**Background**
A national postal operator is refitting the pushers, lifts, gates and clamps in its parcel-sorting hubs. Their tools must not turn about the line of travel. By open tender it will buy non-rotating pneumatic cylinders in two sizes, 1,200 of each a year. Hubs mix suppliers and do their own repairs.

**Goals**
- Bores of 2 in and 3 1/4 in; strokes of 107.95 and 101.6 mm.
- Work against 979 N and 2,585 N, both ways, on 6.9 bar air, at 500 mm/s.
- Carry 5 kg and 12 kg hanging at the tool face.
- Free turning at the unloaded tool within ±0.25°.
- Tool settable in quarter turns to the mount.
- Rod seals replaceable with hand tools, cylinder still bolted down, within 30 minutes.
- Tender price of $290 and $480.

**Constraints**
- Pressure parts rated 17.2 bar; -23 to 74 °C.
- Retracted length over everything at most 285 and 310 mm; one of each together at most 11 kg.
- NFPA ends, 63.5 and 95.25 mm square, 200.0 and 209.55 mm over both.
- Small: MS2 side lugs, 7/16 in holes, 82.55 by 180.98 mm. Large: MS4 tapped holes underneath, 1/2-13, 38.1 by 168.28 mm.
- Ports for 3/8 NPTF fittings.
- Small size takes the hubs' magnetic switches in 3/8 in dovetail grooves.
- Existing tools bolt to: small, four 1/4-28 on a 36.3 mm square and two 5/16-24, 30.2 mm apart; large, four 3/8-24 on a 46.2 mm square and two 1/2-20, 49.8 mm apart.
- Valves, hoses, switches and guards are the operator's.
- The maker is a mid-sized pneumatics firm with CNC machining, grinding, honing, sheet-metal, welding and press shops. Regular suppliers provide castings, forgings, extrusions, mouldings, cut rubber and plating.

The designer's answer:

The bores settle the force. At 6.9 bar the small piston pushes 2,027 mm² × 0.69 = 1.40 kN and the large one 5,352 × 0.69 = 3.69 kN, which leaves 30 % of the push, and about 20 % of the pull, for friction and acceleration. At 17.2 bar they push 3.49 and 9.21 kN, and every part in the thrust path must live with that. The other cases are a tool hanging at full stroke and a landing at 500 mm/s.

**Keeping the tool from turning**

A single rod needs something else to stop it turning. A separate guide block ahead of the head, with 28 mm of bearing and room for its seals, takes about 35 mm. The small cylinder is already 256 mm long against a limit of 285, so the block fits only if it also does the work of the 9.5 mm plate that holds the rod bearing in. It also adds guide rods and bearings to the price. A splined rod stays short, but its seal must follow the splines. I choose two parallel round rods inside the bore, both fixed to one piston. They use round seals and need no extra length.

The rods are 12.7 mm at 21.84 mm pitch and 19.05 mm at 31.75 mm. With 5 kg at the small tool face, the lever from the guide at full stroke is 152 mm. The moment is 49 N × 152 mm = 7.5 N m, and two rods side by side see 7,460 / (2 × 199 mm³) = 19 MPa. The large pair sees 13 MPa with 12 kg. The rods are 42CrMo4, turned from tempered bar, ground and hard chromed.

Two separate bushes pressed into the head would need a press to change. Instead both rods run in one round cast-iron cartridge, with graphite in the iron to help it run. Both bores are cut in one set-up, so their pitch comes from the machine. The cartridge slides into the head's bore from the front, where a steel retaining plate clamps its flange with four screws of its own. The tie rods stay tight when it comes out. Because cartridge and piston are round and the screws lie on a square, the tool can also be refitted at any quarter turn.

The flange stands 0.04 mm above the head, so the screws spring the plate over it and friction holds it. Two flats on the cartridge's nose sit in the plate's opening with 0.12 mm of play, as a back-up.

The rods run with 0.046 and 0.056 mm of play. At the loose end of the limits this becomes 0.075 and 0.090 mm. Play over pitch gives 0.075 / 21.84 = 0.20° and 0.16° either way. Below about 0.04 mm the small rods could bind: the rod pitches in piston and bushing may differ by 0.024 mm on the small size, and at 74 °C the aluminium piston adds 21.8 × 13e-6 × 54 = 0.015 mm. On the large size the same sum is 0.050 mm.

**Holding 17 bar in light parts**

Heads, caps and tubes together weigh about 2.6 kg in aluminium for the pair. In steel they would add some 5 kg to 9.4 and break the 11 kg limit. Die casting looks cheap per piece, but a tool at perhaps $30,000 puts $25 on each end in its first 1,200, and each would still need boring and tapping. The price aim therefore sends heads and caps to the mill, from 6061-T6 bar, then to black anodising.

The small tube is a 60 mm square 6063 extrusion, since the switch grooves then cost nothing to cut. The thinnest wall behind a groove is 2.6 mm, with a hoop stress of 1.72 × 25.4 / 2.6 = 17 MPa. The large tube needs no grooves, so it is sawn from drawn round tube with a 3.2 mm wall, at 22 MPa. Both are honed and hard anodised.

Four thread-rolled tie rods screw into each head and take nuts behind the cap. At 12 N m a small one pulls 12 / (0.2 × 0.00794) = 7.6 kN, so four hold 30 kN against 3.5 kN of pressure. The large set holds 42 kN against 9.2, at 20 N m. I stop there because the large nuts already press 139 MPa into the aluminium, about half its yield, and about 200 at 74 °C, where the aluminium outgrows the rods. At -23 °C it shrinks more than they do and takes at most 43 × 12e-6 × 205,000 = 106 MPa off them, which leaves 13 and 16 kN. An O-ring on each spigot seals in the tube's bore, which leaves the whole end face to carry the clamping.

The ports are 3/8-18 NPSF, the straight Dryseal thread that accepts NPTF fittings.

**Ending the stroke**

The small slide weighs 0.91 kg. With its payload it lands with ½ × 5.91 × 0.5² = 0.74 J; the large lands with 1.84 J. Air cushions would absorb this, but they add a needle, a check seal and drilled passages at each end. The price aim decides for 5 mm nitrile bumpers, die-cut from sheet. A ring sits under a lip in the cap, and a notched disc sits on the rods ahead of the piston. Each can give 1.4 mm before metal meets metal.

The piston is turned from 6061-T6. A bronze-filled PTFE wear band keeps its rim off the tube, and a T-seal with two back-up rings holds pressure. A magnet strip lies under the band. The rods screw into blind holes with anaerobic adhesive, so no leak path joins the chambers.

**Gripping two plain rods**

The tool plate must come off for the seals to be changed. Threading the rods into it would mean bringing two threads home at once with both ends flush. I pinch the rods instead. Two slots run through the rod bores, and one cross screw closes both. The plate is 42CrMo4, because the jaws flex under high stress. I estimate a grip of 5.6 and 14.8 kN, four times the working thrust. It has no shoulder behind it, so it depends on degreased rods and correct screw torque.

With the clamp alone, slips at the landings could add up until the tool leaves the rods. A steel strap, 5 mm thick on the small size and 7 on the large, therefore lies on the rod ends, sunk in the tool face, with a 10-32 screw into each rod. It catches the plate by the web between the rods, so the jaws stay whole. If it had to take the large clamp's full 14.8 kN, the strap would bend at 7,400 × 12.7 / 152 = 618 MPa, below the steel's yield of 690, and each screw would see 7,400 / 12.9 = 574 MPa. The small strap and its screws see less.

**Building and servicing**

Rods go into the piston first, with a bushing as the jig while the adhesive cures. Then come the rod bumper and piston seals. Tie rods go into the head, the tube goes on, and the piston slides in, rods first. Cap, ring bumper and nuts close the rear. The cartridge follows from the front with its seals, then retaining plate, tool plate and strap. The tool plate is drawn up against the strap before the clamp closes. To change rod seals, a fitter takes off the tool, undoes two strap screws, one clamp screw and four retainer screws and draws the cartridge off the rods. There are no cables but those of the operator's switches, and hoses go straight to the two top ports.

**Check against the brief**

- Bores, strokes, NFPA ends, mounts and tool patterns: met as drawn, with 200.0 and 209.55 mm over both ends and mounting holes 180.98 and 168.28 mm apart.
- Ports: thread met; dry sealing to be leak-tested.
- Working force: met on static thrust against 979 and 2,585 N, to be tested at speed. Push is 1.40 and 3.69 kN, pull 1.22 and 3.30 kN, before friction.
- 500 mm/s: to be tested. Air in the large cap's 9.5 mm passage moves at 38 m/s.
- Hanging loads: met for rod stress, 19 and 13 MPa against a yield of 690; guide wear to be tested.
- Free turning: met, 0.20° and 0.16° at the limits against 0.25°. Under torque the rods also twist and bend; that wind-up is to be tested.
- Quarter turns: met.
- Seal change: met without unbolting; the 30 minutes to be tested.
- 17.2 bar: tube and tie rods met by the sums above, the tubes with 22 MPa at most against a yield of about 170. The retainer screws get the nuts' torque, but their countersunk heads rub more, so they hold about 22 and 31 kN. The retaining plate's bending is to be worked out before release; proof test to follow. The tool clamp's estimated grip is 1.6 times the thrust there, to be pull-tested.
- -23 to 74 °C: rod play stays positive on paper, but by only 0.006 mm at the hot limit, so free running is to be tested there; landings on cold, stiff rubber to be tested.
- Length: met, 256 and 280 mm against 285 and 310.
- Mass: met on an estimate of 9.4 kg against 11.
- Switches: grooves met. The field is estimated at only 3 mT, so the hubs' switches are to be tested at 2.5 mT; if they don't respond, the magnet strip must be stronger.
- Price: not costed, so not shown; both sizes must be costed against $290 and $480 before the tender. Milled ends and rubber bumpers serve it.

Three weak spots remain. At 17.2 bar with no back pressure, a full-speed landing may equal the tool clamp's grip, so speed must come down there. The strap keeps the tool on the rods, but slips toward the head could still add up and close the gap to the retaining plate. Against that the rods need a shoulder behind the tool plate, which isn't in the model yet. The end positions are springy, and a tool that needs an exact one needs its own stop. The tool plate closes to 12.7 mm from the retaining plate, a finger trap that the operator's guard must cover; the model below doesn't include that guard.

design.py (build123d, millimetres) builds the pieces and their assembly, and ends with product, the parts list, where each made piece names the folder of its shop programs. Its other words: bodies: what moves as one, the first standing still; joins: how the copies of a body hold; joints: a tree, each at 0 in the pose drawn; stops: copies that meet at the end of a range; order: each copy with the way it comes from, and how far; show: about six seconds of the product at work; stands: false if it is held, hung or bolted down; mounted: what a wall, door or bench holds; carries: the load of its use; yearly: how many are made in a year; spec: the ratings, loads, sizes and flows of such a product; drives: what moves each axis; tools: tool points with their payload; tolerances: datums, sizes and fits that matter, by piece. Part 1 of 2:

FILE: design.py
"""Twin-rod non-rotating NFPA air cylinders: a 2 in bore with side lugs and a 3 1/4 in bore with tie rods.

Every made piece is built with Z along the stroke, toward the tool, and Y toward the ports.
The rods lie on the Y axis of piston, bushing, retaining plate and tooling plate.
"""
from collections import namedtuple
from math import radians, tan
from types import SimpleNamespace

from build123d import *


# Threads (ASME B1.1 and B1.20.3): major diameter, pitch, tap drill
Thread = namedtuple("Thread", "name d pitch drill")
UNF_10 = Thread("10-32", 0.19 * IN, IN / 32, 4.05)
UNF_1_4 = Thread("1/4-28", IN / 4, IN / 28, 5.5)
UNF_5_16 = Thread("5/16-24", 5 / 16 * IN, IN / 24, 6.9)
UNF_3_8 = Thread("3/8-24", 3 / 8 * IN, IN / 24, 8.5)
UNF_1_2 = Thread("1/2-20", IN / 2, IN / 20, 11.5)
UNC_1_2 = Thread("1/2-13", IN / 2, IN / 13, 10.8)
PORT = Thread("3/8-18 NPSF", 16.75, IN / 18, 14.9)

# Edges and holes
EDGE = 0.3  # broken edges and hole mouths
CORNER = 0.6  # radius of the long edges
LEAD_IN = 0.5
PILOT_ANGLE, SEAL_ANGLE = 30, 20  # to the axis: lead-ins for metal, and those that a seal passes
DRILL_POINT = 118
TAP_PAST = 1.6  # pitches of thread past a screw's tip, and of drilled hole past the thread

# Head, cap and tube
PORT_DEPTH = 0.75 * IN  # of the tap's tip
PASSAGE_D, POCKET_D = 9.5, 0.75 * IN  # from the cap port down to the axis, and on to the piston
SPIGOT, SPIGOT_PLAY = 5.2, 0.08
SPIGOT_RIM, RECESS = 5.0, 1.5  # the ring round each spigot's recess, and that recess's depth in the head
END_CORD, END_GROOVE_AT, END_GROOVE_W, END_GROOVE_DEPTH = 0.07 * IN, 1.8, 2.4, 1.4  # AS568 O-ring gland in each spigot
SEAL_LEAD_IN = 0.7  # radial, on each bore and rod that a seal enters, and wider than the free seal
TIE_MOUTH = 0.8  # chamfer of the tie rod holes in the cap
TIE_TIP = 1.6  # past the nut
ROUND_TUBE_WALL = IN / 8

# Side lugs of the small unit: NFPA MS2, 2 in bore (US, ST, TS, SB, SW)
LUG_SPAN, LUG_T, LUG_PITCH, LUG_HOLE_D, LUG_HOLE_IN = 4 * IN, IN / 2, 3.25 * IN, 11.1, 3 / 8 * IN
LUG_FILLET = 1.5

# Tapped holes under the large unit: NFPA MS4, 3 1/4 in bore (NT, TN, XT less WF, SN less the stroke, TK)
MOUNT, MOUNT_PITCH, MOUNT_AT, MOUNT_SPAN, MOUNT_DEPTH = UNC_1_2, 1.5 * IN, 17 / 16 * IN, 2.625 * IN, 0.75 * IN
HEAD_MOUNT_DEPTH = IN / 2  # short of the bushing's bore

# Bumpers of 90 Shore A nitrile end the stroke
BUMPER_T, BUMPER_TRAVEL = 5.0, 1.4  # their sheet, and how far they can give before the piston meets a spigot
BUMPER_GRIP = 0.6  # on diameter: on the rods, and in the cap's recess
BUMPER_RING_W, BUMPER_NOTCH, BUMPER_R = 8.0, 0.8, 1.0  # the cap's ring; the rod bumper's mouths, in rod diameters, and their corners
RING_LIP, RING_ROOM = 1.2, 0.4  # width and thickness of the lip that keeps the cap's ring in, and the ring's room under it
BOSS_PLAY = 1.5  # on diameter: the piston's rear boss passes the lip, and lands on the ring
VENT_W, VENT_DEPTH, VENT_PAST = 5.0, 1.5, 2.0  # the air slot under the cap's ring

# Profiled tube of the small unit, with two 3/8 in dovetail switch grooves in each side
PROFILE_SIDE = 60.0
PROFILE_HOLE_D = 9.0  # for the tie rods
DOVETAIL_AT, DOVETAIL_W, DOVETAIL_DEPTH, DOVETAIL_ANGLE, DOVETAIL_R = 13.2, 3 / 8 * IN, 3.2, 15, 0.4

# Rod bushing and retaining plate
BUSH_PLAY = 0.05  # in the head's bore
BUSH_FLANGE, BUSH_FLANGE_T = 3 / 32 * IN, 3.0
BUSH_FLANGE_PLAY = 0.6
BUSH_NIP = 0.04  # the flange stands so far above the head: the screws spring the retaining plate over it, and clamp it
ROD_MOUTH = 0.8  # radial lead-in of the rod bores at the tail
RETAINER_UNDER = 0.2  # the plate is so much smaller than the head, and clears the machine's bed
BUSH_CORD, BUSH_GROOVE_AT, BUSH_GROOVE_W, BUSH_GROOVE_DEPTH = 0.103 * IN, 7.5, 3.6, 2.05  # AS568 O-ring gland
NOSE_R, KEY_PLAY, NOSE_PLAY = 5.0, 0.12, 0.5  # the keyed nose: its corners, play across flats and across arcs
WIPER_LIP, WIPER_MOUTH, WIPER_GROOVE_W = 1.5, 1.3, 4.5
FLAT_HEAD_ANGLE, FLAT_HEAD_SUNK = 82, 0.1  # ASME B18.3; the cone lies so far under the face, and the head's rim stands above it

# Piston rods
ROD_UNDER, CHROME = 0.06, 0.012  # the ground rod under its nominal size, and its plating a side
ROD_SEATED = -0.03  # its seats in piston and tooling plate, from the nominal size: it sits with 0.006
ROD_SEAT, ROD_RELIEF_W = 5.0, 2.65  # the pilot in the piston, and the stud's thread relief
CENTRE_D = 3.5  # 60 degree centre hole in the stud
SOCKET_AF = IN / 4  # for a 1/4 in hexagon key
SOCKET_DEPTH, SOCKET_PILOT_D, SOCKET_PILOT_DEPTH = 7.0, 6.5, 9.0

# Piston
PISTON_PLAY, PISTON_LAND = 0.5, 1.5  # in the tube, and ahead of the T-seal
T_GROOVE_W, T_GROOVE_DEPTH = 0.187 * IN, 0.121 * IN  # gland of a 1/8 in piston T-seal, as for AS568-224 and -234
T_BASE_W, T_BASE_H, T_STEM_W, T_SQUEEZE = 4.1, 1.5, 2.0, 0.4
BACKUP_W, BACKUP_PLAY = 1.0, 0.16
BAND_T, BAND_PLAY, BAND_END_PLAY = IN / 16, 0.12, 0.2
MAGNET_W, MAGNET_T, MAGNET_PLAY = 3.2, 2.3, 0.15
SPLIT = 1.5  # gap of the split rings

# Tooling plate
SLOT_W, SLOT_PAST = IN / 8, 3.0  # clamp slots, and how far they run past the rod
SLIT_W, SLIT_DEPTH = 1.2, 5.0
CLAMP_SUNK = 0.4

# Stop strap on the rods' ends, sunk in the tooling plate's face
STRAP_SUNK, STRAP_UNDER, STRAP_PLAY = 0.4, 0.4, 0.2  # under the tool face; on width: less than the rods, and in its bed
STRAP_HOLE_D, STRAP_RIM = 5.1, 0.48  # the rim of the screws' heads ends flush with the strap
STRAP_SCREW = SimpleNamespace(
    tie=UNF_10, screw_head_d=9.6, screw_head_h=STRAP_RIM + (9.6 - UNF_10.d) / 2 / tan(radians(FLAT_HEAD_ANGLE / 2)),
    screw_rim=STRAP_RIM, screw_l=1 * IN, screw_key=IN / 8, screw_key_depth=2.2)

# place: the head's front face on the floor; roll: how the rods are indexed; base_length: NFPA LB, less the stroke;
# head_port and cap_port lie behind the front faces of head and cap; air_bore: the clear bore that full speed needs;
# close: the limit on the places of the rod holes and the flange's faces;
# guide_over: the bushing's bores are reamed so far over the rods' nominal size, as the aluminium piston's pitch moves with heat.
SMALL = SimpleNamespace(
    name="Small", lugs=True, place=(0, 0), roll=180, nuts_turned=(30, 0, 0, 30), payload_kg=5,
    bore=2 * IN, stroke=4.25 * IN, base_length=3.625 * IN,
    side=2.5 * IN, head_t=1.5 * IN, cap_t=1 * IN, retainer_t=3 / 8 * IN, head_port=1 * IN, cap_port=9 / 16 * IN,
    tie=UNF_5_16, tie_pitch=1.84 * IN, nut_af=IN / 2, nut_h=17 / 64 * IN,
    screw_head_d=15.5, screw_head_h=0.198 * IN, screw_key=3 / 16 * IN,
    tie_in=5 / 8 * IN, tie_hole_d=8.5, screw_l=7 / 8 * IN, screw_key_depth=3.4,
    stud=UNF_3_8, stud_l=11 / 16 * IN, air_bore=4, close=0.012, guide_over=0.01,
    rod_d=IN / 2, rod_pitch=0.86 * IN, bush_d=27 / 16 * IN,
    bush_flats=1.125 * IN, bush_tail_d=1.5 * IN, wiper_h=2.5, band_w=IN / 4,
    end_ring=("032", 1.864 * IN), bush_ring=("128", 1.487 * IN),  # AS568 dash number and bore
    plate_side=2 * IN, plate_t=1 * IN, plate_at=7 / 8 * IN, strap_t=5.0,
    corner=UNF_1_4, corner_pitch=1.43 * IN, centre=UNF_5_16, centre_pitch=1.19 * IN,
    centre_depth=8.0,  # blind from each face, to clear the clamp screw
    clamp=UNF_10, clamp_at=10.6, clamp_side=-1, clamp_head_d=5 / 16 * IN, clamp_cbore_d=8.4, clamp_key=5 / 32 * IN,
    clamp_l=1.75 * IN, clamp_thread_l=7 / 8 * IN, clamp_hole_d=5.1)

LARGE = SimpleNamespace(
    name="Large", lugs=False, place=(162, 138), roll=90, nuts_turned=(0, 0, 0, 0), payload_kg=12,
    bore=3.25 * IN, stroke=4 * IN, base_length=4.25 * IN,
    side=3.75 * IN, head_t=1.75 * IN, cap_t=1.25 * IN, retainer_t=5 / 8 * IN, head_port=19 / 16 * IN, cap_port=0.75 * IN,
    tie=UNF_3_8, tie_pitch=2.76 * IN,
    screw_head_d=18.5, screw_head_h=0.234 * IN, screw_key=7 / 32 * IN,
    tie_in=0.75 * IN, tie_hole_d=10.1, nut_af=9 / 16 * IN, nut_h=21 / 64 * IN, screw_l=1.25 * IN, screw_key_depth=4.0,
    stud=UNF_1_2, stud_l=7 / 8 * IN, air_bore=6, close=0.014, guide_over=0.02,
    rod_d=0.75 * IN, rod_pitch=1.25 * IN,
    bush_d=2.5 * IN, bush_flats=1.625 * IN, bush_tail_d=2.25 * IN, wiper_h=3.2, band_w=3 / 8 * IN,
    end_ring=("041", 2.989 * IN), bush_ring=("141", 2.3 * IN),  # AS568 dash number and bore
    plate_side=3.25 * IN, plate_t=1.25 * IN, plate_at=1.125 * IN, strap_t=7.0,
    corner=UNF_3_8, corner_pitch=1.82 * IN, centre=UNF_1_2, centre_pitch=1.96 * IN,
    centre_depth=None,  # tapped through
    clamp=UNF_1_4, clamp_at=35.4, clamp_side=1, clamp_head_d=3 / 8 * IN, clamp_cbore_d=10.0, clamp_key=3 / 16 * IN,
    clamp_l=2.5 * IN, clamp_thread_l=1 * IN, clamp_hole_d=6.6)

PISTON_STOP = SPIGOT + BUMPER_TRAVEL  # from either end of the tube to the piston, when its bumper touches
BUMPER_SEAT = RING_LIP + RING_ROOM + BUMPER_T  # depth of the cap's recess
BOSS_L = BUMPER_TRAVEL + RING_LIP + RING_ROOM  # from the piston's rear face down to the ring
FLANGE_SEAT = BUSH_FLANGE_T - BUSH_NIP  # depth of the head's counterbore

for c in (SMALL, LARGE):  # sizes that follow from those above
    c.tube_l = c.base_length + c.stroke - c.head_t - c.cap_t
    c.spigot_d = c.bore - SPIGOT_PLAY
    c.recess_d = c.spigot_d - 2 * SPIGOT_RIM
    c.lip_d = c.recess_d - 2 * RING_LIP
    c.boss_d = c.lip_d - BOSS_PLAY
    c.end_root_d = c.bore - 2 * END_GROOVE_DEPTH
    c.cap_mount_at = MOUNT_AT + MOUNT_SPAN + c.stroke - c.head_t - c.tube_l
    c.retainer_side = c.side - RETAINER_UNDER
    c.screw_rim = c.screw_head_h - (c.screw_head_d - c.tie.d) / 2 / tan(radians(FLAT_HEAD_ANGLE / 2))
    c.screw_top = c.retainer_t - FLAT_HEAD_SUNK + c.screw_rim
    c.screw_in = c.screw_l - c.screw_top
    c.countersink_d = c.screw_head_d + 2 * FLAT_HEAD_SUNK * tan(radians(FLAT_HEAD_ANGLE / 2))
    c.tie_d = round(c.tie.d - 0.65 * c.tie.pitch, 2)  # the shank is the blank that the threads are rolled on
    c.tie_l = c.tie_in + c.tube_l + c.cap_t + c.nut_h + TIE_TIP
    c.tie_thread_l = c.tie_in + 3 * c.tie.pitch
    c.pocket_depth = c.cap_port + PASSAGE_D / 2 + 1
    c.flange_d = c.bush_d + 2 * BUSH_FLANGE
    c.bush_root_d = c.bush_d - 2 * BUSH_GROOVE_DEPTH
    c.guide_d = c.rod_d + c.guide_over
    c.bush_body_l = c.head_port - PORT.d / 2 - 1
    c.piston_d = c.bore - PISTON_PLAY
    c.piston_t = c.tube_l - c.stroke - 2 * PISTON_STOP  # at the rim
    c.hub_l = PISTON_STOP + c.head_t + BUSH_NIP - c.head_port - BUMPER_T  # so that its bumper meets the bushing's tail
    c.piston_l = c.piston_t + c.hub_l
    c.hub_d = c.bush_tail_d
    c.t_root_d = c.bore - 2 * T_GROOVE_DEPTH
    c.t_at = c.piston_t - PISTON_LAND - T_GROOVE_W / 2
    c.band_root_d = c.bore - BAND_PLAY - 2 * BAND_T
    c.band_groove_w = c.band_w + BAND_END_PLAY
    c.band_at = (c.t_at - T_GROOVE_W / 2) / 2
    c.magnet_root_d = c.band_root_d - 2 * (MAGNET_T + MAGNET_PLAY)
    c.stud_depth = ROD_SEAT + c.stud_l + TAP_PAST * c.stud.pitch
    c.relief_d = c.stud.d - 1.4 * c.stud.pitch
    c.strap_at = c.plate_t - STRAP_SUNK - c.strap_t  # from the tooling plate's rear face to the rods' ends
    c.strap_w = c.rod_d - STRAP_UNDER
    c.strap_screw_in = STRAP_SCREW.screw_l - c.strap_t
    c.rod_l = c.plate_at + c.strap_at + c.head_t + PISTON_STOP + c.stroke - c.hub_l + ROD_SEAT  # shoulder to strap
    c.slot_end = c.rod_d / 2 + SLOT_PAST
    c.slit_at = c.slot_end - SLIT_W / 2
    c.clamp_seat = c.plate_side / 2 - c.clamp.d - CLAMP_SUNK
    c.jaw_at = (c.rod_pitch + SLOT_W) / 2

BELOW = (Align.CENTER, Align.CENTER, Align.MAX)
ABOVE = (Align.CENTER, Align.CENTER, Align.MIN)


def square_pattern(pitch):
    """Four places on a square, anticlockwise."""
    return [(x * pitch / 2, y * pitch / 2) for x, y in ((1, 1), (-1, 1), (-1, -1), (1, -1))]


def rod_centres(c):
    return [(0, c.rod_pitch / 2), (0, -c.rod_pitch / 2)]


def front(z):
    """The work plane of a face that looks toward the tool."""
    return Plane.XY.offset(z)


def rear(z):
    """The work plane of a face that looks away from the tool."""
    return Plane((0, 0, z), x_dir=(1, 0, 0), z_dir=(0, 0, -1))


def flank(x, y, z, way=1):
    """The work plane of a hole in a face that looks along Y."""
    return Plane((x, y, z), x_dir=(1, 0, 0), z_dir=(0, way, 0))


def lead(radial, angle=PILOT_ANGLE):
    """Length of a lead-in."""
    return radial / tan(radians(angle))


def point(d):
    """Length of a drill's point."""
    return d / 2 / tan(radians(DRILL_POINT / 2))


def half_section(*corners):
    """A section to revolve about Z, through (radius, z) corners."""
    with BuildSketch(Plane.XZ) as section:
        Polygon(*corners, align=None)
    return section.sketch


def plain_hole(d, depth, mouth=0.0, mouth_depth=None):
    """A flat-bottomed hole at the current locations, with a chamfered mouth."""
    Cylinder(d / 2, depth, align=BELOW, mode=Mode.SUBTRACT)
    if mouth:
        Cone(d / 2, d / 2 + mouth, mouth_depth or mouth, align=BELOW, mode=Mode.SUBTRACT)


def drilled_hole(d, depth):
    """A blind hole that ends in the drill's point."""
    plain_hole(d, depth)
    with Locations((0, 0, -depth)):
        Cone(0, d / 2, point(d), align=BELOW, mode=Mode.SUBTRACT)


def tapped_hole(thread, depth):
    """A blind thread, with the tap drill's run-out beneath it."""
    plain_hole(thread.d, depth, EDGE)
    drilled_hole(thread.drill, depth + TAP_PAST * thread.pitch)


def hex_socket(af, depth, z=0):
    with BuildSketch(front(z)) as socket:
        RegularPolygon(af / 2, 6, major_radius=False)
    extrude(socket.sketch, amount=-depth, mode=Mode.SUBTRACT)


def block_outline(c):
    """The square of head and cap, with the side lugs of the small unit."""
    half = c.side / 2
    with BuildSketch() as outline:
        Rectangle(c.side, c.side)
        if c.lugs:
            with Locations((0, LUG_T / 2 - half)):
                Rectangle(LUG_SPAN, LUG_T)
        roots = [v for v in outline.vertices() if abs(abs(v.X) - half) < 0.01 and abs(v.Y) < half - 0.01]
        fillet([v for v in outline.vertices() if v not in roots], CORNER)
        if roots:
            fillet([v for v in outline.vertices() if abs(abs(v.X) - half) < 0.01 and abs(v.Y + half - LUG_T) < 0.01], LUG_FILLET)
    return outline.sketch


def nose_outline(d, flats):
    """The bushing's key: a circle between two flats."""
    with BuildSketch() as outline:
        Circle(d / 2)
        Rectangle(flats, 2 * d, mode=Mode.INTERSECT)
        fillet(outline.vertices(), NOSE_R)
    return outline.sketch


def end_edges(part):
    """The outlines of a prism's two end faces."""
    ends = part.faces().filter_by(Plane.XY).sort_by(Axis.Z)
    return ends[0].outer_wire().edges() + ends[-1].outer_wire().edges()


def spigot(c, z, way):
    """Centres the tube, and carries the O-ring that seals in its bore"""
    r, root, lip = c.spigot_d / 2, c.end_root_d / 2, END_GROOVE_AT + END_GROOVE_W
    corners = [(0, 0), (r, 0), (r, END_GROOVE_AT), (root, END_GROOVE_AT), (root, lip), (r, lip), (r, SPIGOT - EDGE), (r - EDGE, SPIGOT), (0, SPIGOT)]
    revolve(half_section(*[(x, z + way * height) for x, height in corners]), Axis.Z)


def lug_holes(c, z):
    with Locations(*[flank(way * LUG_PITCH / 2, LUG_T - c.side / 2, z) for way in (1, -1)]):
        plain_hole(LUG_HOLE_D, LUG_T, EDGE)


def mount_holes(c, z, depth):
    """NFPA MS4, in the underside"""
    with Locations(*[flank(way * MOUNT_PITCH / 2, -c.side / 2, z, -1) for way in (1, -1)]):
        tapped_hole(MOUNT, depth)


# Made pieces

def head(c):
    """Front face at z = 0."""
    with BuildPart() as part:
        extrude(block_outline(c), amount=-c.head_t)
        chamfer(end_edges(part), EDGE)
        spigot(c, -c.head_t, -1)
        with Locations(rear(-c.head_t)), Locations(*square_pattern(c.tie_pitch)):
            plain_hole(c.tie.drill, c.head_t)
            plain_hole(c.tie.d, c.tie_in + TAP_PAST * c.tie.pitch, EDGE)
        with Locations(*square_pattern(c.tie_pitch)):
            plain_hole(c.tie.d, c.screw_in + TAP_PAST * c.tie.pitch, EDGE)
        plain_hole(c.flange_d + BUSH_FLANGE_PLAY, FLANGE_SEAT)
        with Locations(front(-FLANGE_SEAT)):
            plain_hole(c.bush_d, c.head_t + SPIGOT, SEAL_LEAD_IN, lead(SEAL_LEAD_IN, SEAL_ANGLE))
        if c.recess_d > c.bush_d:
            with Locations(rear(-c.head_t - SPIGOT)):
                plain_hole(c.recess_d, RECESS)
        with Locations(flank(0, c.side / 2, -c.head_port)):  # 3/8-18 Dryseal
            plain_hole(PORT.d, PORT_DEPTH, EDGE)
        if c.lugs:
            lug_holes(c, -LUG_HOLE_IN)
        else:
            mount_holes(c, -MOUNT_AT, HEAD_MOUNT_DEPTH)
    return part.part


def cap(c):
    """The face that the tube bears on at z = 0."""
    with BuildPart() as part:
        extrude(block_outline(c), amount=-c.cap_t)
        chamfer(end_edges(part), EDGE)
        spigot(c, 0, 1)
        with Locations(front(SPIGOT)):
            plain_hole(c.lip_d, BUMPER_SEAT, LEAD_IN)
            plain_hole(POCKET_D, SPIGOT + c.pocket_depth)
        with Locations(front(SPIGOT - RING_LIP)):  # the bumper's groove, under the lip
            plain_hole(c.recess_d, BUMPER_T + RING_ROOM)
        with BuildSketch(front(SPIGOT)):  # leads air past the bumper, to the piston's whole face
            SlotOverall(c.recess_d + 2 * VENT_PAST, VENT_W)
        extrude(amount=-BUMPER_SEAT - VENT_DEPTH, mode=Mode.SUBTRACT)
        with Locations(*square_pattern(c.tie_pitch)):
            plain_hole(c.tie_hole_d, c.cap_t, TIE_MOUTH)
        with Locations(flank(0, c.side / 2, -c.cap_port)):  # 3/8-18 Dryseal
            tapped_hole(PORT, PORT_DEPTH)
            plain_hole(PASSAGE_D, c.side / 2)
        if c.lugs:
            lug_holes(c, LUG_HOLE_IN - c.cap_t)
        else:
            mount_holes(c, -c.cap_mount_at, MOUNT_DEPTH)
    return part.part


def tube_profile():
    """The small unit's extrusion: four lobes round the tie rods, and eight dovetails between them."""
    c, half = SMALL, PROFILE_SIDE / 2
    undercut = DOVETAIL_DEPTH * tan(radians(DOVETAIL_ANGLE))
    with BuildSketch() as profile:
        RectangleRounded(PROFILE_SIDE, PROFILE_SIDE, half - c.tie_pitch / 2)
        with PolarLocations(half - DOVETAIL_DEPTH / 2, 4), Locations((0, DOVETAIL_AT), (0, -DOVETAIL_AT)):
            Trapezoid(DOVETAIL_W + 2 * undercut, DOVETAIL_DEPTH, 90 - DOVETAIL_ANGLE, rotation=-90, mode=Mode.SUBTRACT)
        fillet([v for v in profile.vertices() if min(abs(v.X), abs(v.Y)) < c.tie_pitch / 2 - 1], DOVETAIL_R)
        with Locations(*square_pattern(c.tie_pitch)):
            Circle(PROFILE_HOLE_D / 2, mode=Mode.SUBTRACT)
    return profile.sketch


def tube(c):
    """Cap end at z = 0."""
    with BuildPart() as part:
        if c.lugs:
            extrude(tube_profile(), amount=c.tube_l)
        else:
            Cylinder(c.bore / 2 + ROUND_TUBE_WALL, c.tube_l, align=ABOVE)
        with Locations(front(c.tube_l), rear(0)):
            plain_hole(c.bore, c.tube_l, SEAL_LEAD_IN, lead(SEAL_LEAD_IN, SEAL_ANGLE))
    return part.part


def tie_rod_end(c):
    """Either rolled end as (radius, z), from the tip to the shank"""
    r, shank, start = c.tie.d / 2, c.tie_d / 2, 0.7 * c.tie.pitch
    return [(r - start, 0), (r, start), (r, c.tie_thread_l), (shank, c.tie_thread_l)]


def tie_rod(c):
    """Nut end at z = 0."""
    with BuildPart() as part:
        end = [(0, 0), *tie_rod_end(c)]
        revolve(half_section(*end, *[(r, c.tie_l - z) for r, z in reversed(end)]), Axis.Z)
    return part.part


def retaining_plate(c):
    """The face on the bushing's flange at z = 0."""
    with BuildPart() as part:
        with BuildSketch():
            RectangleRounded(c.retainer_side, c.retainer_side, CORNER)
            add(nose_outline(c.bush_d + NOSE_PLAY, c.bush_flats + KEY_PLAY), mode=Mode.SUBTRACT)
        extrude(amount=c.retainer_t)
        chamfer(part.edges().group_by(Axis.Z)[0] + part.edges().group_by(Axis.Z)[-1], EDGE)
        with Locations(front(c.retainer_t)), Locations(*square_pattern(c.tie_pitch)):
            CounterSinkHole(c.tie_hole_d / 2, c.countersink_d / 2, c.retainer_t, FLAT_HEAD_ANGLE)
    return part.part


def bushing_section(c):
    """The turned outline as (radius, z), from the flange's front to the tail"""
    r, flange, tail = (c.bush_d - BUSH_PLAY) / 2, c.flange_d / 2, c.bush_tail_d / 2
    return [(flange, 0), (flange, -BUSH_FLANGE_T), (r, -BUSH_FLANGE_T),
            (r, lead(LEAD_IN) - c.bush_body_l), (r - LEAD_IN, -c.bush_body_l), (tail, -c.bush_body_l),
            (tail, LEAD_IN - c.head_port), (tail - LEAD_IN, -c.head_port)]


def bushing(c):
    """The flange's front at z = 0; the nose ends flush with the retaining plate, the tail under the port."""
    with BuildPart() as part:
        revolve(half_section((0, 0), *bushing_section(c), (0, -c.head_port)), Axis.Z)
        with BuildSketch(front(-BUSH_GROOVE_AT)):
            Circle(c.flange_d / 2)
            Circle(c.bush_root_d / 2, mode=Mode.SUBTRACT)
        extrude(amount=-BUSH_GROOVE_W, mode=Mode.SUBTRACT)
        extrude(nose_outline(c.bush_d, c.bush_flats), amount=c.retainer_t)
        chamfer(part.edges().group_by(Axis.Z)[-1], EDGE)
        with Locations(front(c.retainer_t)), Locations(*rod_centres(c)):
            plain_hole(c.rod_d + 2 * WIPER_MOUTH, WIPER_LIP, LEAD_IN)
            with Locations((0, 0, -WIPER_LIP)):
                plain_hole(c.rod_d + 2 * c.wiper_h, WIPER_GROOVE_W)
        with Locations(rear(-c.head_port)), Locations(*rod_centres(c)):
            plain_hole(c.guide_d, c.head_port + c.retainer_t, ROD_MOUTH, lead(ROD_MOUTH))
    return part.part


def piston_grooves(c):
    """Root diameter, middle and width of the grooves for T-seal, wear band and magnet"""
    return [(c.t_root_d, c.t_at, T_GROOVE_W), (c.band_root_d, c.band_at, c.band_groove_w),
            (c.magnet_root_d, c.band_at, MAGNET_W + MAGNET_PLAY)]


def piston(c):
    """Rear face at z = 0; the hub holds the rods' threads and enters the head's bore; hub and rear boss take the landings"""
    with BuildPart() as part:
        Cylinder(c.piston_d / 2, c.piston_t, align=ABOVE)
        chamfer(part.edges().filter_by(GeomType.CIRCLE), LEAD_IN)
        Cylinder(c.hub_d / 2, c.piston_l, align=ABOVE)
        chamfer(part.edges().group_by(Axis.Z)[-1], LEAD_IN)
        Cylinder(c.boss_d / 2, BOSS_L, align=BELOW)
        chamfer(part.edges().group_by(Axis.Z)[0], LEAD_IN)
        for root_d, z, width in piston_grooves(c):
            with BuildSketch(front(z)):
                Circle(c.bore / 2)
                Circle(root_d / 2, mode=Mode.SUBTRACT)
            extrude(amount=width / 2, both=True, mode=Mode.SUBTRACT)
        with Locations(front(c.piston_l)), Locations(*rod_centres(c)):
            plain_hole(c.rod_d + ROD_SEATED, ROD_SEAT, EDGE)
            plain_hole(c.stud.d, c.stud_depth)
            plain_hole(c.stud.drill, c.stud_depth + TAP_PAST * c.stud.pitch)
    return part.part


def rod_bumper(c):
    """Clips on both rods, against the piston's hub, and lands on the bushing's tail"""
    d, mouth = c.hub_d - 2 * LEAD_IN, BUMPER_NOTCH * c.rod_d
    with BuildPart() as part:
        with BuildSketch() as outline:
            Circle(d / 2)
            with PolarLocations(c.rod_pitch / 2, 2, start_angle=90):
                Circle((c.rod_d - BUMPER_GRIP) / 2, mode=Mode.SUBTRACT)
                Rectangle(d, mouth, align=(Align.MIN, Align.CENTER), mode=Mode.SUBTRACT)
            fillet([v for v in outline.vertices() if abs(abs(v.X) - mouth / 2) < 0.01], BUMPER_R)
        extrude(amount=BUMPER_T)
    return part.part


def cap_bumper(c):
    """Folded in under the lip of the cap's recess; the piston's rear boss lands on it"""
    r = (c.recess_d + BUMPER_GRIP) / 2
    with BuildPart() as part:
        with BuildSketch():
            Circle(r)
            Circle(r - BUMPER_RING_W, mode=Mode.SUBTRACT)
        extrude(amount=BUMPER_T)
    return part.part


def piston_rod(c):
    """The shoulder at z = 0."""
    r, stud, relief, start = (c.rod_d - ROD_UNDER) / 2, c.stud.d / 2, c.relief_d / 2, 0.7 * c.stud.pitch
    with BuildPart() as part:
        revolve(half_section((0, lead(CENTRE_D / 2) - c.stud_l), (CENTRE_D / 2, -c.stud_l), (stud - start, -c.stud_l), (stud, start - c.stud_l),
                             (stud, -ROD_RELIEF_W), (relief, -ROD_RELIEF_W), (relief, 0), (r - EDGE, 0), (r, EDGE),
                             (r, c.rod_l - lead(SEAL_LEAD_IN, SEAL_ANGLE)), (r - SEAL_LEAD_IN, c.rod_l), (0, c.rod_l)), Axis.Z)
        with Locations(front(c.rod_l)):
            drilled_hole(SOCKET_PILOT_D, SOCKET_PILOT_DEPTH)
            tapped_hole(UNF_10, c.strap_screw_in + TAP_PAST * UNF_10.pitch)  # for the strap, beneath the socket
        hex_socket(SOCKET_AF, SOCKET_DEPTH, c.rod_l)
    return part.part


def centre_holes(c):
    return [(c.centre_pitch / 2, 0), (-c.centre_pitch / 2, 0)]


def tooling_plate(c):
    """Rear face at z = 0; the clamp slots open toward -X."""
    half, way = c.plate_side / 2, c.clamp_side
    with BuildPart() as part:
        with BuildSketch():
            RectangleRounded(c.plate_side, c.plate_side, CORNER)
        extrude(amount=c.plate_t)
        chamfer(end_edges(part), EDGE)
        with Locations(front(c.plate_t), rear(0)):
            with Locations(*rod_centres(c)):
                plain_hole(c.rod_d + ROD_SEATED, c.plate_t, EDGE)
            with Locations(*square_pattern(c.corner_pitch)):
                plain_hole(c.corner.d, c.plate_t, EDGE)
            with Locations(*centre_holes(c)):
                if c.centre_depth:
                    tapped_hole(c.centre, c.centre_depth)
                else:
                    plain_hole(c.centre.d, c.plate_t, EDGE)
        with Locations(flank(-c.clamp_at, way * half, c.plate_t / 2, way)):
            plain_hole(c.clamp_cbore_d, half - c.clamp_seat)
            plain_hole(c.clamp_hole_d, half + c.rod_pitch / 2)
            plain_hole(c.clamp.d, c.plate_side)  # the thread in the far jaw
        with BuildSketch():
            with Locations(*[(c.slot_end, y) for _, y in rod_centres(c)]):
                Rectangle(c.plate_side, SLOT_W, align=(Align.MAX, Align.CENTER))
            with Locations((c.slit_at, half), (c.slit_at, -half)):
                Rectangle(SLIT_W, 2 * SLIT_DEPTH)
        extrude(amount=c.plate_t, mode=Mode.SUBTRACT)
        with BuildSketch(front(c.plate_t)):  # the strap's bed, in the web between the rods
            Rectangle(c.strap_w + STRAP_PLAY, c.rod_pitch)
        extrude(amount=c.strap_at - c.plate_t, mode=Mode.SUBTRACT)
    return part.part


def stop_strap(c):
    """Lies on the rods' ends at z = 0, and keeps the tooling plate from leaving them"""
    sink_d = STRAP_SCREW.screw_head_d + 2 * STRAP_RIM * tan(radians(FLAT_HEAD_ANGLE / 2))
    with BuildPart() as part:
        with BuildSketch():
            SlotOverall(c.rod_pitch + c.strap_w, c.strap_w, rotation=90)
        extrude(amount=c.strap_t)
        chamfer(end_edges(part), EDGE)
        with Locations(front(c.strap_t)), Locations(*rod_centres(c)):
            CounterSinkHole(STRAP_HOLE_D / 2, sink_d / 2, c.strap_t, FLAT_HEAD_ANGLE)
    return part.part


# Bought pieces

def retainer_screw(c):
    """ASME B18.3 flat countersunk socket screw; the top of its head at z = 0."""
    r, top = c.tie.d / 2, c.screw_head_d / 2
    with BuildPart() as part:
        revolve(half_section((0, 0), (top, 0), (top, -c.screw_rim), (r, -c.screw_head_h),
                             (r, LEAD_IN - c.screw_l), (r - LEAD_IN, -c.screw_l), (0, -c.screw_l)), Axis.Z)
        hex_socket(c.screw_key, c.screw_key_depth)
    return part.part


def clamp_screw(c):
    """ASME B18.3 socket head cap screw; the underside of its head at z = 0."""
    with BuildPart() as part:
        Cylinder(c.clamp_head_d / 2, c.clamp.d, align=ABOVE)
        Cylinder(c.clamp.d / 2, c.clamp_l, align=BELOW)
        rims = part.edges().filter_by(GeomType.CIRCLE).sort_by(Axis.Z)
        chamfer([rims[0], rims[-1]], LEAD_IN)
        hex_socket(c.clamp_key, c.clamp.d / 2, c.clamp.d)
    return part.part


def tie_nut(c):
    """ASME B18.2.2 hexagon nut, standing on z = 0"""
    r, out = c.nut_af / 2, 0.6 * c.nut_af
    drop = (out - r) * tan(radians(30))
    with BuildPart() as part:
        with BuildSketch():
            RegularPolygon(r, 6, major_radius=False)
        extrude(amount=c.nut_h)
        revolve(half_section((c.tie.d / 2, 0), (r - 0.1, 0), (out, drop), (out, c.nut_h - drop), (r - 0.1, c.nut_h), (c.tie.d / 2, c.nut_h)),
                Axis.Z, mode=Mode.INTERSECT)
    return part.part


def o_ring(mean_d, cord):
    with BuildPart() as part:
        Torus(mean_d / 2, cord / 2)
    return part.part


def tube_seal(c):
    """AS568 O-ring, stretched into the spigot's groove"""
    return o_ring(c.bore - END_GROOVE_DEPTH, END_CORD)


def bushing_seal(c):
    """AS568 O-ring, stretched into its groove"""
    return o_ring(c.bush_d - BUSH_GROOVE_DEPTH, BUSH_CORD)


def rod_seal(c):
    """U-cup and wiper in one, with its lips free; the bushing's nose at z = 0"""
    h, heel, back = c.wiper_h, -WIPER_LIP, -WIPER_LIP - WIPER_GROOVE_W
    wiper = [(0.1, heel), (-0.15, 0.4), (0.1, 0.7), (0.5, 0.7), (WIPER_MOUTH - 0.1, -0.3), (WIPER_MOUTH - 0.1, heel)]
    cup = [(h - 0.05, heel), (h - 0.05, back + 2.4), (h + 0.25, back + 0.6), (h - 0.5, back + 0.2), (h / 2 + 0.2, back + 2.2),
           (h / 2 - 0.2, back + 2.2), (0.5, back + 0.2), (-0.3, back + 0.6), (0.1, back + 2.4)]
    with BuildPart() as part:
        revolve(half_section(*[(c.rod_d / 2 + r, z) for r, z in wiper + cup]), Axis.Z)
    return part.part


def t_seal(c):
    """Piston T-seal with its crown free"""
    with BuildPart() as part:
        with BuildSketch(Plane.XZ) as section:
            with Locations((c.t_root_d / 2, 0)):
                Rectangle(T_BASE_H, T_BASE_W, align=(Align.MIN, Align.CENTER))
                Rectangle(T_GROOVE_DEPTH + T_SQUEEZE, T_STEM_W, align=(Align.MIN, Align.CENTER))
            fillet(section.vertices().group_by(Axis.X)[-1], 0.4 * T_STEM_W)
        revolve(axis=Axis.Z)
    return part.part


def split_ring(inner_d, outer_d, width, scarf):
    """A ring with one gap, cut at the scarf angle"""
    with BuildPart() as part:
        Cylinder(outer_d / 2, width)
        Cylinder(inner_d / 2, width, mode=Mode.SUBTRACT)
        with Locations((outer_d / 2, 0)):
            Box(outer_d / 2, SPLIT, 3 * width, rotation=(scarf, 0, 0), mode=Mode.SUBTRACT)
    return part.part


def backup_ring(c):
    return split_ring(c.t_root_d + 2 * T_BASE_H, c.bore - BACKUP_PLAY, BACKUP_W, 45)


def wear_band(c):
    return split_ring(c.band_root_d, c.bore - BAND_PLAY, c.band_w, 45)


def magnet(c):
    return split_ring(c.magnet_root_d, c.magnet_root_d + 2 * MAGNET_T, MAGNET_W, 0)


# The pieces of the small unit

def make_small_head():
    return head(SMALL)


def make_small_cap():
    return cap(SMALL)


def make_small_tube():
    return tube(SMALL)


def make_small_tie_rod():
    return tie_rod(SMALL)


def make_small_retaining_plate():
    return retaining_plate(SMALL)


def make_small_bushing():
    return bushing(SMALL)


def make_small_piston():
    return piston(SMALL)


def make_small_piston_rod():
    return piston_rod(SMALL)


def make_small_rod_bumper():
    return rod_bumper(SMALL)


def make_small_cap_bumper():
    return cap_bumper(SMALL)


def make_small_tooling_plate():
    return tooling_plate(SMALL)


def make_small_stop_strap():
    return stop_strap(SMALL)


def make_small_retainer_screw():
    return retainer_screw(SMALL)


def make_small_strap_screw():
    return retainer_screw(STRAP_SCREW)


def make_small_clamp_screw():
    return clamp_screw(SMALL)


def make_small_tie_nut():
    return tie_nut(SMALL)


def make_small_tube_seal():
    return tube_seal(SMALL)


def make_small_bushing_seal():
    return bushing_seal(SMALL)


def make_small_rod_seal():
    return rod_seal(SMALL)


def make_small_t_seal():
    return t_seal(SMALL)


def make_small_backup_ring():
    return backup_ring(SMALL)


def make_small_wear_band():
    return wear_band(SMALL)


def make_small_magnet():
    return magnet(SMALL)


# The pieces of the large unit

def make_large_head():
    return head(LARGE)


def make_large_cap():
    return cap(LARGE)


def make_large_tube():
    return tube(LARGE)


def make_large_tie_rod():
    return tie_rod(LARGE)


def make_large_retaining_plate():
    return retaining_plate(LARGE)


def make_large_bushing():
    return bushing(LARGE)


def make_large_piston():
    return piston(LARGE)


def make_large_piston_rod():
    return piston_rod(LARGE)


def make_large_rod_bumper():
    return rod_bumper(LARGE)


def make_large_cap_bumper():
    return cap_bumper(LARGE)


def make_large_tooling_plate():
    return tooling_plate(LARGE)


def make_large_stop_strap():
    return stop_strap(LARGE)


def make_large_retainer_screw():
    return retainer_screw(LARGE)


def make_large_strap_screw():
    return retainer_screw(STRAP_SCREW)


def make_large_clamp_screw():
    return clamp_screw(LARGE)


def make_large_tie_nut():
    return tie_nut(LARGE)


def make_large_tube_seal():
    return tube_seal(LARGE)


def make_large_bushing_seal():
    return bushing_seal(LARGE)


def make_large_rod_seal():
    return rod_seal(LARGE)


def make_large_t_seal():
    return t_seal(LARGE)


def make_large_backup_ring():
    return backup_ring(LARGE)


def make_large_wear_band():
    return wear_band(LARGE)


def make_large_magnet():
    return magnet(LARGE)


def layout(c):
    """Where the copies of one cylinder lie, with its rods retracted."""
    body = Pos(*c.place, c.side / 2) * Rot(90, 0, 0)
    rolled = body * Rot(0, 0, c.roll)
    cap_z = -c.head_t - c.tube_l
    nut_z = cap_z - c.cap_t - c.nut_h
    gland = END_GROOVE_AT + END_GROOVE_W / 2
    piston_at = rolled * Pos(0, 0, cap_z + PISTON_STOP)
    ties = [body * Pos(x, y) for x, y in square_pattern(c.tie_pitch)]
    rods = [rolled * Pos(x, y) for x, y in rod_centres(c)]
    return SimpleNamespace(
        head=body, cap=body * Pos(0, 0, cap_z), retainer=rolled * Pos(0, 0, BUSH_NIP),
        cap_bumper=body * Pos(0, 0, cap_z + SPIGOT - BUMPER_SEAT), rod_bumper=piston_at * Pos(0, 0, c.piston_l),
        tube_seals=[body * Pos(0, 0, z) for z in (-c.head_t - gland, cap_z + gland)],
        tie_rods=[tie * Pos(0, 0, nut_z - TIE_TIP) for tie in ties],
        nuts=[tie * Pos(0, 0, nut_z) * Rot(0, 0, turn) for tie, turn in zip(ties, c.nuts_turned)],
        screws=[tie * Pos(0, 0, BUSH_NIP + c.screw_top) for tie in ties],
        bushing_seal=body * Pos(0, 0, BUSH_NIP - BUSH_GROOVE_AT - BUSH_GROOVE_W / 2),
        rod_seals=[rod * Pos(0, 0, BUSH_NIP + c.retainer_t) for rod in rods],
        piston=piston_at, t_seal=piston_at * Pos(0, 0, c.t_at),
        backups=[piston_at * Pos(0, 0, c.t_at + way * (T_STEM_W + BACKUP_W) / 2) * Rot(0, 0, way * 90) for way in (1, -1)],
        band=piston_at * Pos(0, 0, c.band_at), magnet=piston_at * Pos(0, 0, c.band_at) * Rot(0, 0, 180),
        rods=[rod * Pos(0, 0, c.plate_at + c.strap_at - c.rod_l) * Rot(0, 0, 90 - c.roll) for rod in rods],
        strap=rolled * Pos(0, 0, c.plate_at + c.strap_at),
        strap_screws=[rod * Pos(0, 0, c.plate_at + c.strap_at + c.strap_t) for rod in rods],
        plate=rolled * Pos(0, 0, c.plate_at),
        clamp=rolled * flank(-c.clamp_at, c.clamp_side * c.clamp_seat, c.plate_at + c.plate_t / 2, c.clamp_side).location)

if __name__ == "__main__":
    small, large = layout(SMALL), layout(LARGE)
    assembly = Compound(children=[
        small.head * make_small_head(),  # Small head-1
        small.cap * make_small_cap(),  # Small cap-1
        small.cap_bumper * make_small_cap_bumper(),  # Small cap bumper-1
        small.cap * make_small_tube(),  # Small tube-1
        *[at * make_small_tube_seal() for at in small.tube_seals],  # Small tube O-ring
        *[at * make_small_tie_rod() for at in small.tie_rods],  # Small tie rod
        *[at * make_small_tie_nut() for at in small.nuts],  # Small tie rod nut
        small.retainer * make_small_bushing(),  # Small rod bushing-1
        small.bushing_seal * make_small_bushing_seal(),  # Small bushing O-ring-1
        *[at * make_small_rod_seal() for at in small.rod_seals],  # Small rod seal
        small.retainer * make_small_retaining_plate(),  # Small retaining plate-1
        *[at * make_small_retainer_screw() for at in small.screws],  # Small retainer screw
        small.piston * make_small_piston(),  # Small piston-1
        small.t_seal * make_small_t_seal(),  # Small piston seal-1
        *[at * make_small_backup_ring() for at in small.backups],  # Small back-up ring
        small.band * make_small_wear_band(),  # Small wear band-1
        small.magnet * make_small_magnet(),  # Small magnet strip-1
        *[at * make_small_piston_rod() for at in small.rods],  # Small piston rod
        small.rod_bumper * make_small_rod_bumper(),  # Small rod bumper-1
        small.plate * make_small_tooling_plate(),  # Small tooling plate-1
        small.strap * make_small_stop_strap(),  # Small stop strap-1
        *[at * make_small_strap_screw() for at in small.strap_screws],  # Small strap screw
        small.clamp * make_small_clamp_screw(),  # Small clamp screw-1
        large.head * make_large_head(),  # Large head-1
        large.cap * make_large_cap(),  # Large cap-1
        large.cap_bumper * make_large_cap_bumper(),  # Large cap bumper-1
        large.cap * make_large_tube(),  # Large tube-1
        *[at * make_large_tube_seal() for at in large.tube_seals],  # Large tube O-ring
        *[at * make_large_tie_rod() for at in large.tie_rods],  # Large tie rod
        *[at * make_large_tie_nut() for at in large.nuts],  # Large tie rod nut
        large.retainer * make_large_bushing(),  # Large rod bushing-1
        large.bushing_seal * make_large_bushing_seal(),  # Large bushing O-ring-1
        *[at * make_large_rod_seal() for at in large.rod_seals],  # Large rod seal
        large.retainer * make_large_retaining_plate(),  # Large retaining plate-1
        *[at * make_large_retainer_screw() for at in large.screws],  # Large retainer screw
        large.piston * make_large_piston(),  # Large piston-1
        large.t_seal * make_large_t_seal(),  # Large piston seal-1
        *[at * make_large_backup_ring() for at in large.backups],  # Large back-up ring
        large.band * make_large_wear_band(),  # Large wear band-1
        large.magnet * make_large_magnet(),  # Large magnet strip-1
        *[at * make_large_piston_rod() for at in large.rods],  # Large piston rod
        large.rod_bumper * make_large_rod_bumper(),  # Large rod bumper-1
        large.plate * make_large_tooling_plate(),  # Large tooling plate-1
        large.strap * make_large_stop_strap(),  # Large stop strap-1
        *[at * make_large_strap_screw() for at in large.strap_screws],  # Large strap screw
        large.clamp * make_large_clamp_screw(),  # Large clamp screw-1
    ])


WORKING_BAR, RATED_BAR = 6.9, 17.2
# At this speed, with the payload, each landing puts 0.74 J (small) or 1.84 J (large) into a bumper. At working pressure it gives
# 0.5 to 1.2 mm, and the blow on the tooling plate's clamp is 3 to 4 kN or 7 to 9 kN, against a grip of 5.6 or 14.8 kN.
SPEED = 500
OUT, BACK = [0, -1, 0], [0, 1, 0]
BLACK_ANODISED, HARD_ANODISED = "#3d4453 anodised aluminium", "#b9c1c7 anodised aluminium"
BLACKENED, BLACKENED_ALLOY = "#343a46 blackened steel", "#26282f blackened steel"


def thread(size, male, start, end):
    return {"male": male, "d": size.d, "pitch": size.pitch, "from": list(start), "to": list(end)}


def spot(place, x=0, y=0, z=0):
    return list((place * Pos(x, y, z)).position)


def thrust(c, bar):
    return round(bar / 10 * Circle(c.bore / 2).area)


def copies(c, piece, count=1):
    return [f"{c.name} {piece}-{n + 1}" for n in range(count)]


def one(c, piece):
    return copies(c, piece)[0]


def mount_threads(c, z, depth):
    return [] if c.lugs else [thread(MOUNT, False, (x, -c.side / 2, z), (x, depth - c.side / 2, z)) for x in (MOUNT_PITCH / 2, -MOUNT_PITCH / 2)]


def pieces(c):
    """All 42CrMo4 is bought quenched and tempered, to a yield of 690 MPa or more."""
    ties, clamp_x, clamp_z = square_pattern(c.tie_pitch), -c.clamp_at, c.plate_t / 2
    made = {
        "head": {"material": "aluminium 6061-T6", "finish": BLACK_ANODISED, "threads": [
            *[thread(c.tie, False, (x, y, 0), (x, y, -c.screw_in - TAP_PAST * c.tie.pitch)) for x, y in ties],
            *[thread(c.tie, False, (x, y, -c.head_t), (x, y, c.tie_in + TAP_PAST * c.tie.pitch - c.head_t)) for x, y in ties],
            thread(PORT, False, (0, c.side / 2, -c.head_port), (0, c.bush_d / 2, -c.head_port)),
            *mount_threads(c, -MOUNT_AT, HEAD_MOUNT_DEPTH)]},
        "cap": {"material": "aluminium 6061-T6", "finish": BLACK_ANODISED, "threads": [
            thread(PORT, False, (0, c.side / 2, -c.cap_port), (0, c.side / 2 - PORT_DEPTH, -c.cap_port)),
            *mount_threads(c, -c.cap_mount_at, MOUNT_DEPTH)]},
        "tube": {"material": "aluminium 6063-T6", "finish": HARD_ANODISED},
        "tie rod": {"material": "alloy steel 42CrMo4", "finish": BLACKENED_ALLOY, "threads": [
            thread(c.tie, True, (0, 0, 0), (0, 0, c.tie_thread_l)), thread(c.tie, True, (0, 0, c.tie_l), (0, 0, c.tie_l - c.tie_thread_l))]},
        "rod bushing": {"material": "cast iron", "finish": "#8a8683 cast iron"},  # a close-grained, graphite-filled grade
        "retaining plate": {"material": "mild steel S235", "finish": BLACKENED},
        "piston": {"material": "aluminium 6061-T6", "finish": "aluminium", "threads": [
            thread(c.stud, False, (x, y, c.piston_l - ROD_SEAT), (x, y, c.piston_l - c.stud_depth)) for x, y in rod_centres(c)]},
        "piston rod": {"material": "alloy steel 42CrMo4", "finish": "chrome", "threads": [
            thread(c.stud, True, (0, 0, -c.stud_l), (0, 0, -ROD_RELIEF_W)),
            thread(UNF_10, False, (0, 0, c.rod_l - SOCKET_PILOT_DEPTH - 1), (0, 0, c.rod_l - c.strap_screw_in - TAP_PAST * UNF_10.pitch))]},
        "rod bumper": {"material": "rubber NBR", "finish": "black rubber"},
        "cap bumper": {"material": "rubber NBR", "finish": "black rubber"},
        "tooling plate": {"material": "alloy steel 42CrMo4", "finish": BLACKENED, "threads": [
            thread(c.clamp, False, (clamp_x, -c.clamp_side * c.plate_side / 2, clamp_z), (clamp_x, -c.clamp_side * c.jaw_at, clamp_z))]},
        "stop strap": {"material": "alloy steel 42CrMo4", "finish": BLACKENED},
    }
    for name, piece in made.items():
        piece["folder"] = f"{c.name} {name}".lower().replace(" ", "_")
    steel = {"material": "alloy steel 42CrMo4", "finish": BLACKENED_ALLOY}
    nitrile = {"material": "rubber NBR", "finish": "black rubber"}  # in the moving seals carboxylated, with PTFE
    bore, rod = f"{c.bore / IN:g} in bore", f"{c.rod_d / IN:g} in rod"
    bought = {
        "tie rod nut": {"bought": f"hexagon nut {c.tie.name} UNF, ASME B18.2.2 grade 8", **steel,
                        "threads": [thread(c.tie, False, (0, 0, 0), (0, 0, c.nut_h))]},
        "retainer screw": {"bought": f"countersunk socket screw {c.tie.name} UNF x {c.screw_l / IN:g} in with locking patch, ASME B18.3", **steel,
                           "threads": [thread(c.tie, True, (0, 0, -c.screw_head_h - 2 * c.tie.pitch), (0, 0, -c.screw_l))]},
        "clamp screw": {"bought": f"socket head cap screw {c.clamp.name} UNF x {c.clamp_l / IN:g} in, ASME B18.3", **steel,
                        "threads": [thread(c.clamp, True, (0, 0, c.clamp_thread_l - c.clamp_l), (0, 0, -c.clamp_l))]},
        "strap screw": {"bought": f"countersunk socket screw {UNF_10.name} UNF x {STRAP_SCREW.screw_l / IN:g} in with locking patch, ASME B18.3", **steel,
                        "threads": [thread(UNF_10, True, (0, 0, -STRAP_SCREW.screw_head_h - 2 * UNF_10.pitch), (0, 0, -STRAP_SCREW.screw_l))]},
        "tube O-ring": {"bought": f"O-ring AS568-{c.end_ring[0]}, {c.end_ring[1]:.2f} x {END_CORD:.2f}, NBR 70", **nitrile},
        "bushing O-ring": {"bought": f"O-ring AS568-{c.bush_ring[0]}, {c.bush_ring[1]:.2f} x {BUSH_CORD:.2f}, NBR 70", **nitrile},
        "rod seal": {"bought": f"rod seal-wiper for a {rod}, carboxylated NBR with PTFE", **nitrile, "finish": "#5a2c30 rubber"},
        "piston seal": {"bought": f"piston T-seal, 1/8 in section, for a {bore}, carboxylated NBR with PTFE", **nitrile},
        "back-up ring": {"bought": f"split back-up ring for the T-seal of a {bore}", "material": "PA6", "finish": "white plastic", "flexible": True},
        # The band's PTFE is filled with bronze, and the strip's rubber with ferrite
        "wear band": {"bought": f"split wear band for a {bore}, filled PTFE", "material": "PTFE", "finish": "#8a6d45 plastic", "flexible": True},
        "magnet strip": {"bought": f"rubber-bonded magnet strip {MAGNET_W:g} x {MAGNET_T:g} for a {bore}", "material": "rubber NBR", "finish": "#4a4038 rubber",
                         "grams": round(magnet(c).volume * 0.0037)},
    }
    return {f"{c.name} {name}": piece for name, piece in {**made, **bought}.items()}


def moving(c):
    counts = {"piston": 1, "piston seal": 1, "back-up ring": 2, "wear band": 1, "magnet strip": 1, "piston rod": 2, "rod bumper": 1,
              "tooling plate": 1, "stop strap": 1, "strap screw": 2, "clamp screw": 1}
    return [copy for piece, count in counts.items() for copy in copies(c, piece, count)]


def order(c):
    def put(piece, count, way, travel):
        return {"put": copies(c, piece, count), "from": way, "travel": travel}

    def opened(piece, count=1):
        return {"put": copies(c, piece, count), "in_place": "opened"}

    at, head_ring, cap_ring = layout(c), *copies(c, "tube O-ring", 2)
    clamp_way = [round(v) for v in at.clamp.z_axis.direction]
    return [
        put("head", 1, [0, 0, 1], c.side),
        put("tie rod", 4, BACK, c.tie_in + 5),  # with thread-locking compound, as are nuts and clamp screw
        {"put": [head_ring], "from": BACK, "travel": c.tie_l},
        put("tube", 1, BACK, c.tie_l),
        {"group": f"{c.name} piston group", "steps": [
            {"put": copies(c, "piston")},
            put("piston rod", 2, OUT, c.stud_depth + 5),  # through a bushing that serves as a jig until the adhesive has cured
            put("rod bumper", 1, OUT, c.rod_l + 10),
            opened("magnet strip"), opened("wear band"), put("piston seal", 1, OUT, c.rod_l + 10), opened("back-up ring", 2)]},
        {"put": [f"@{c.name} piston group"], "from": BACK, "travel": c.rod_l + 80},
        {"group": f"{c.name} cap group", "steps": [
            {"put": copies(c, "cap")}, put("cap bumper", 1, OUT, 10), {"put": [cap_ring], "from": OUT, "travel": 10}]},
        {"put": [f"@{c.name} cap group"], "from": BACK, "travel": c.cap_t + 20},
        put("tie rod nut", 4, BACK, 15),  # crosswise, to 12 N m on the small unit and 20 on the large
        {"group": f"{c.name} bushing group", "steps": [
            {"put": copies(c, "rod bushing")}, put("rod seal", 2, OUT, 10), put("bushing O-ring", 1, BACK, c.head_port)]},
        {"put": [f"@{c.name} bushing group"], "from": OUT, "travel": 100},
        put("retaining plate", 1, OUT, 70),
        put("retainer screw", 4, OUT, c.screw_l + 5),  # crosswise, to the nuts' torque, with the rods held square to the base
        put("tooling plate", 1, OUT, c.plate_t + 5),  # on degreased rods
        put("stop strap", 1, OUT, c.strap_t + 5),
        put("strap screw", 2, OUT, STRAP_SCREW.screw_l + 5),  # to 4 N m; then the plate is drawn up against the strap
        put("clamp screw", 1, clamp_way, c.clamp_l + 10),  # to 8 N m (small) or 19 (large): it holds four times the working thrust
    ]


def air_ways(c):
    """From each port to the chamber that it feeds."""
    at, inside = layout(c), c.side / 2 - 3
    return [{"of": "air", "bar": RATED_BAR, "bore": c.air_bore, "in": spot(at.cap, 0, inside, -c.cap_port), "out": spot(at.cap, 0, 0, -2)},
            {"of": "air", "bar": RATED_BAR, "bore": c.air_bore, "in": spot(at.head, 0, inside, -c.head_port), "out": spot(at.head, 0, 0, -c.head_t - c.stroke / 2)}]


def tolerances(c):
    """Limits of all that fits, seals or guides, before coating. The rod pitch agrees within twice c.close in piston, bushing and tooling plate,
    which with the piston's growth from -23 to 74 C is less than the rods' play in the bushing;
    the play of their seats adds nothing, as they are set there in a jig.
    The same limit on the flange and its seat keeps the flange proud, and the retaining plate elastic."""
    def skin(d, z, size, **more):
        return {"at": [d / 2, 0, z], "size": size, **more}

    def level(x, y, z, place):
        return {"at": [x, y, z], "place": place}

    def rod_holes(z, size, **more):
        return [{"at": [x, y, z], "size": size, "position": c.close, **more} for x, y in rod_centres(c)]

    def screw_holes(z):
        return [{"at": [x, y, z], "position": 0.05} for x, y in square_pattern(c.tie_pitch)]

    def spigot_sizes(z, way, **more):
        gland = END_GROOVE_AT + END_GROOVE_W
        return [skin(c.spigot_d, z + way * (gland + EDGE), "h8", **more), skin(c.end_root_d, z + way * (gland - END_GROOVE_W / 2), "h9", ra=1.6)]

    face, flange, body = c.side / 2 - 2, c.flange_d / 2 - 1, -BUSH_GROOVE_AT - BUSH_GROOVE_W - 1
    flats, window, key = c.bush_flats / 2, (c.bush_flats + KEY_PLAY) / 2, c.retainer_t / 2
    seal_grooves = [{"at": [x, y, c.retainer_t - WIPER_LIP - WIPER_GROOVE_W / 2], "size": "H10", "ra": 1.6} for x, y in rod_centres(c)]
    drawings = {  # piece: its datums, its features
        "head": ([[face, 0, 0], [c.bush_d / 2, 0, body]], [
            skin(c.bush_d, body, "H7", ra=0.8), level(flange, 0, -FLANGE_SEAT, c.close), level(face, 0, -c.head_t, 0.05),
            *spigot_sizes(-c.head_t, -1, position=0.03), *screw_holes(-c.screw_in / 2)]),
        "cap": ([[face, 0, 0], spigot_sizes(0, 1)[0]["at"]], [
            *spigot_sizes(0, 1), level(0, c.recess_d / 2 - 2, SPIGOT - BUMPER_SEAT, 0.05)]),
        "tube": ([[c.bore / 2 + 2, 0, 0], [c.bore / 2, 0, c.tube_l / 2]], [
            skin(c.bore, c.tube_l / 2, "H8", ra=0.4), level(c.bore / 2 + 2, 0, c.tube_l, 0.1)]),
        "rod bushing": ([[flange, 0, -BUSH_FLANGE_T], [(c.bush_d - BUSH_PLAY) / 2, 0, body], [flats, 0, key]], [
            skin(c.bush_d - BUSH_PLAY, body, "h7"), skin(c.bush_root_d, -BUSH_GROOVE_AT - BUSH_GROOVE_W / 2, "h9", ra=1.6),
            level(flange, 0, 0, c.close), level(flange, 0, -BUSH_FLANGE_T, c.close), level(0, 0, -c.head_port, 0.05),
            level(flats, 0, key, 0.015), level(-flats, 0, key, 0.015),
            *rod_holes(-c.head_port / 2, "H7", ra=0.8), *seal_grooves]),
        "retaining plate": ([[face, 0, 0], [window, 0, key]], [
            level(window, 0, key, 0.015), level(-window, 0, key, 0.015), *screw_holes(1)]),
        "piston": ([[0, 0, c.piston_l], [c.band_root_d / 2, 0, c.band_at + c.band_w / 2 - 0.5]], [
            skin(c.piston_d, c.piston_t - PISTON_LAND + EDGE, "h9"), skin(c.t_root_d, c.t_at, "h9", ra=1.6),
            skin(c.band_root_d, c.band_at + c.band_w / 2 - 0.5, "h8"), level(0, 0, -BOSS_L, 0.1),
            *rod_holes(c.piston_l - ROD_SEAT / 2, [0, 0.01])]),
        "piston rod": ([[c.relief_d / 2 + 1, 0, 0], [(c.rod_d - ROD_UNDER) / 2, 0, c.rod_l / 2]], [
            skin(c.rod_d - ROD_UNDER, c.rod_l / 2, "h6", ra=0.2), level(c.rod_d / 2 - 1.5, 0, c.rod_l, 0.05)]),
        "tooling plate": ([[c.plate_side / 2 - 2, 0, c.plate_t], *[[x, y, c.plate_t / 2] for x, y in rod_centres(c)]], rod_holes(c.plate_t / 2, "H6")),
    }
    return {f"{c.name} {piece}": {"general": "ISO 2768-mK", "datums": datums, "features": features} for piece, (datums, features) in drawings.items()}


UNITS = {"small": SMALL, "large": LARGE}

# Supply: air at 6.9 bar (17.2 at most) to the cap port extends, to the head port retracts. Valves, hoses and switches are the user's,
# and so is the guard: each tooling plate closes to 1/2 in of its retaining plate.
product = {
    "name": "Twin-rod non-rotating pneumatic cylinders, 2 in and 3 1/4 in bore",
    "yearly": 1200,  # of each bore, built to order; an estimate
    "pieces": {**pieces(SMALL), **pieces(LARGE)},
    "bodies": {"frame": [one(c, "head") for c in UNITS.values()], **{f"{n} slide": moving(c) for n, c in UNITS.items()}},
    # Each rod is screwed home in the piston; "glue" is the anaerobic adhesive on its thread and seat
    "joins": [[rod, one(c, piece), how] for c in UNITS.values() for rod in copies(c, "piston rod", 2)
              for piece, how in (("piston", "glue"), ("rod bumper", "press"), ("tooling plate", "clamp"))]
             + [[one(c, "cap bumper"), one(c, "cap"), "press"] for c in UNITS.values()],
    # With four screws out, rods, bushing and retaining plate index by quarter turns; that is a refitting, and no joint here
    "joints": [{"name": f"{n} stroke", "type": "slide", "on": "frame", "moves": f"{n} slide", "at": spot(layout(c).head),
                "axis": OUT, "range": [0, c.stroke]} for n, c in UNITS.items()],
    "stops": [{"joint": f"{n} stroke", "at": at, "between": [one(c, moves), one(c, stands)]} for n, c in UNITS.items()
              for at, moves, stands in ((0, "piston", "cap bumper"), (c.stroke, "rod bumper", "rod bushing"))],
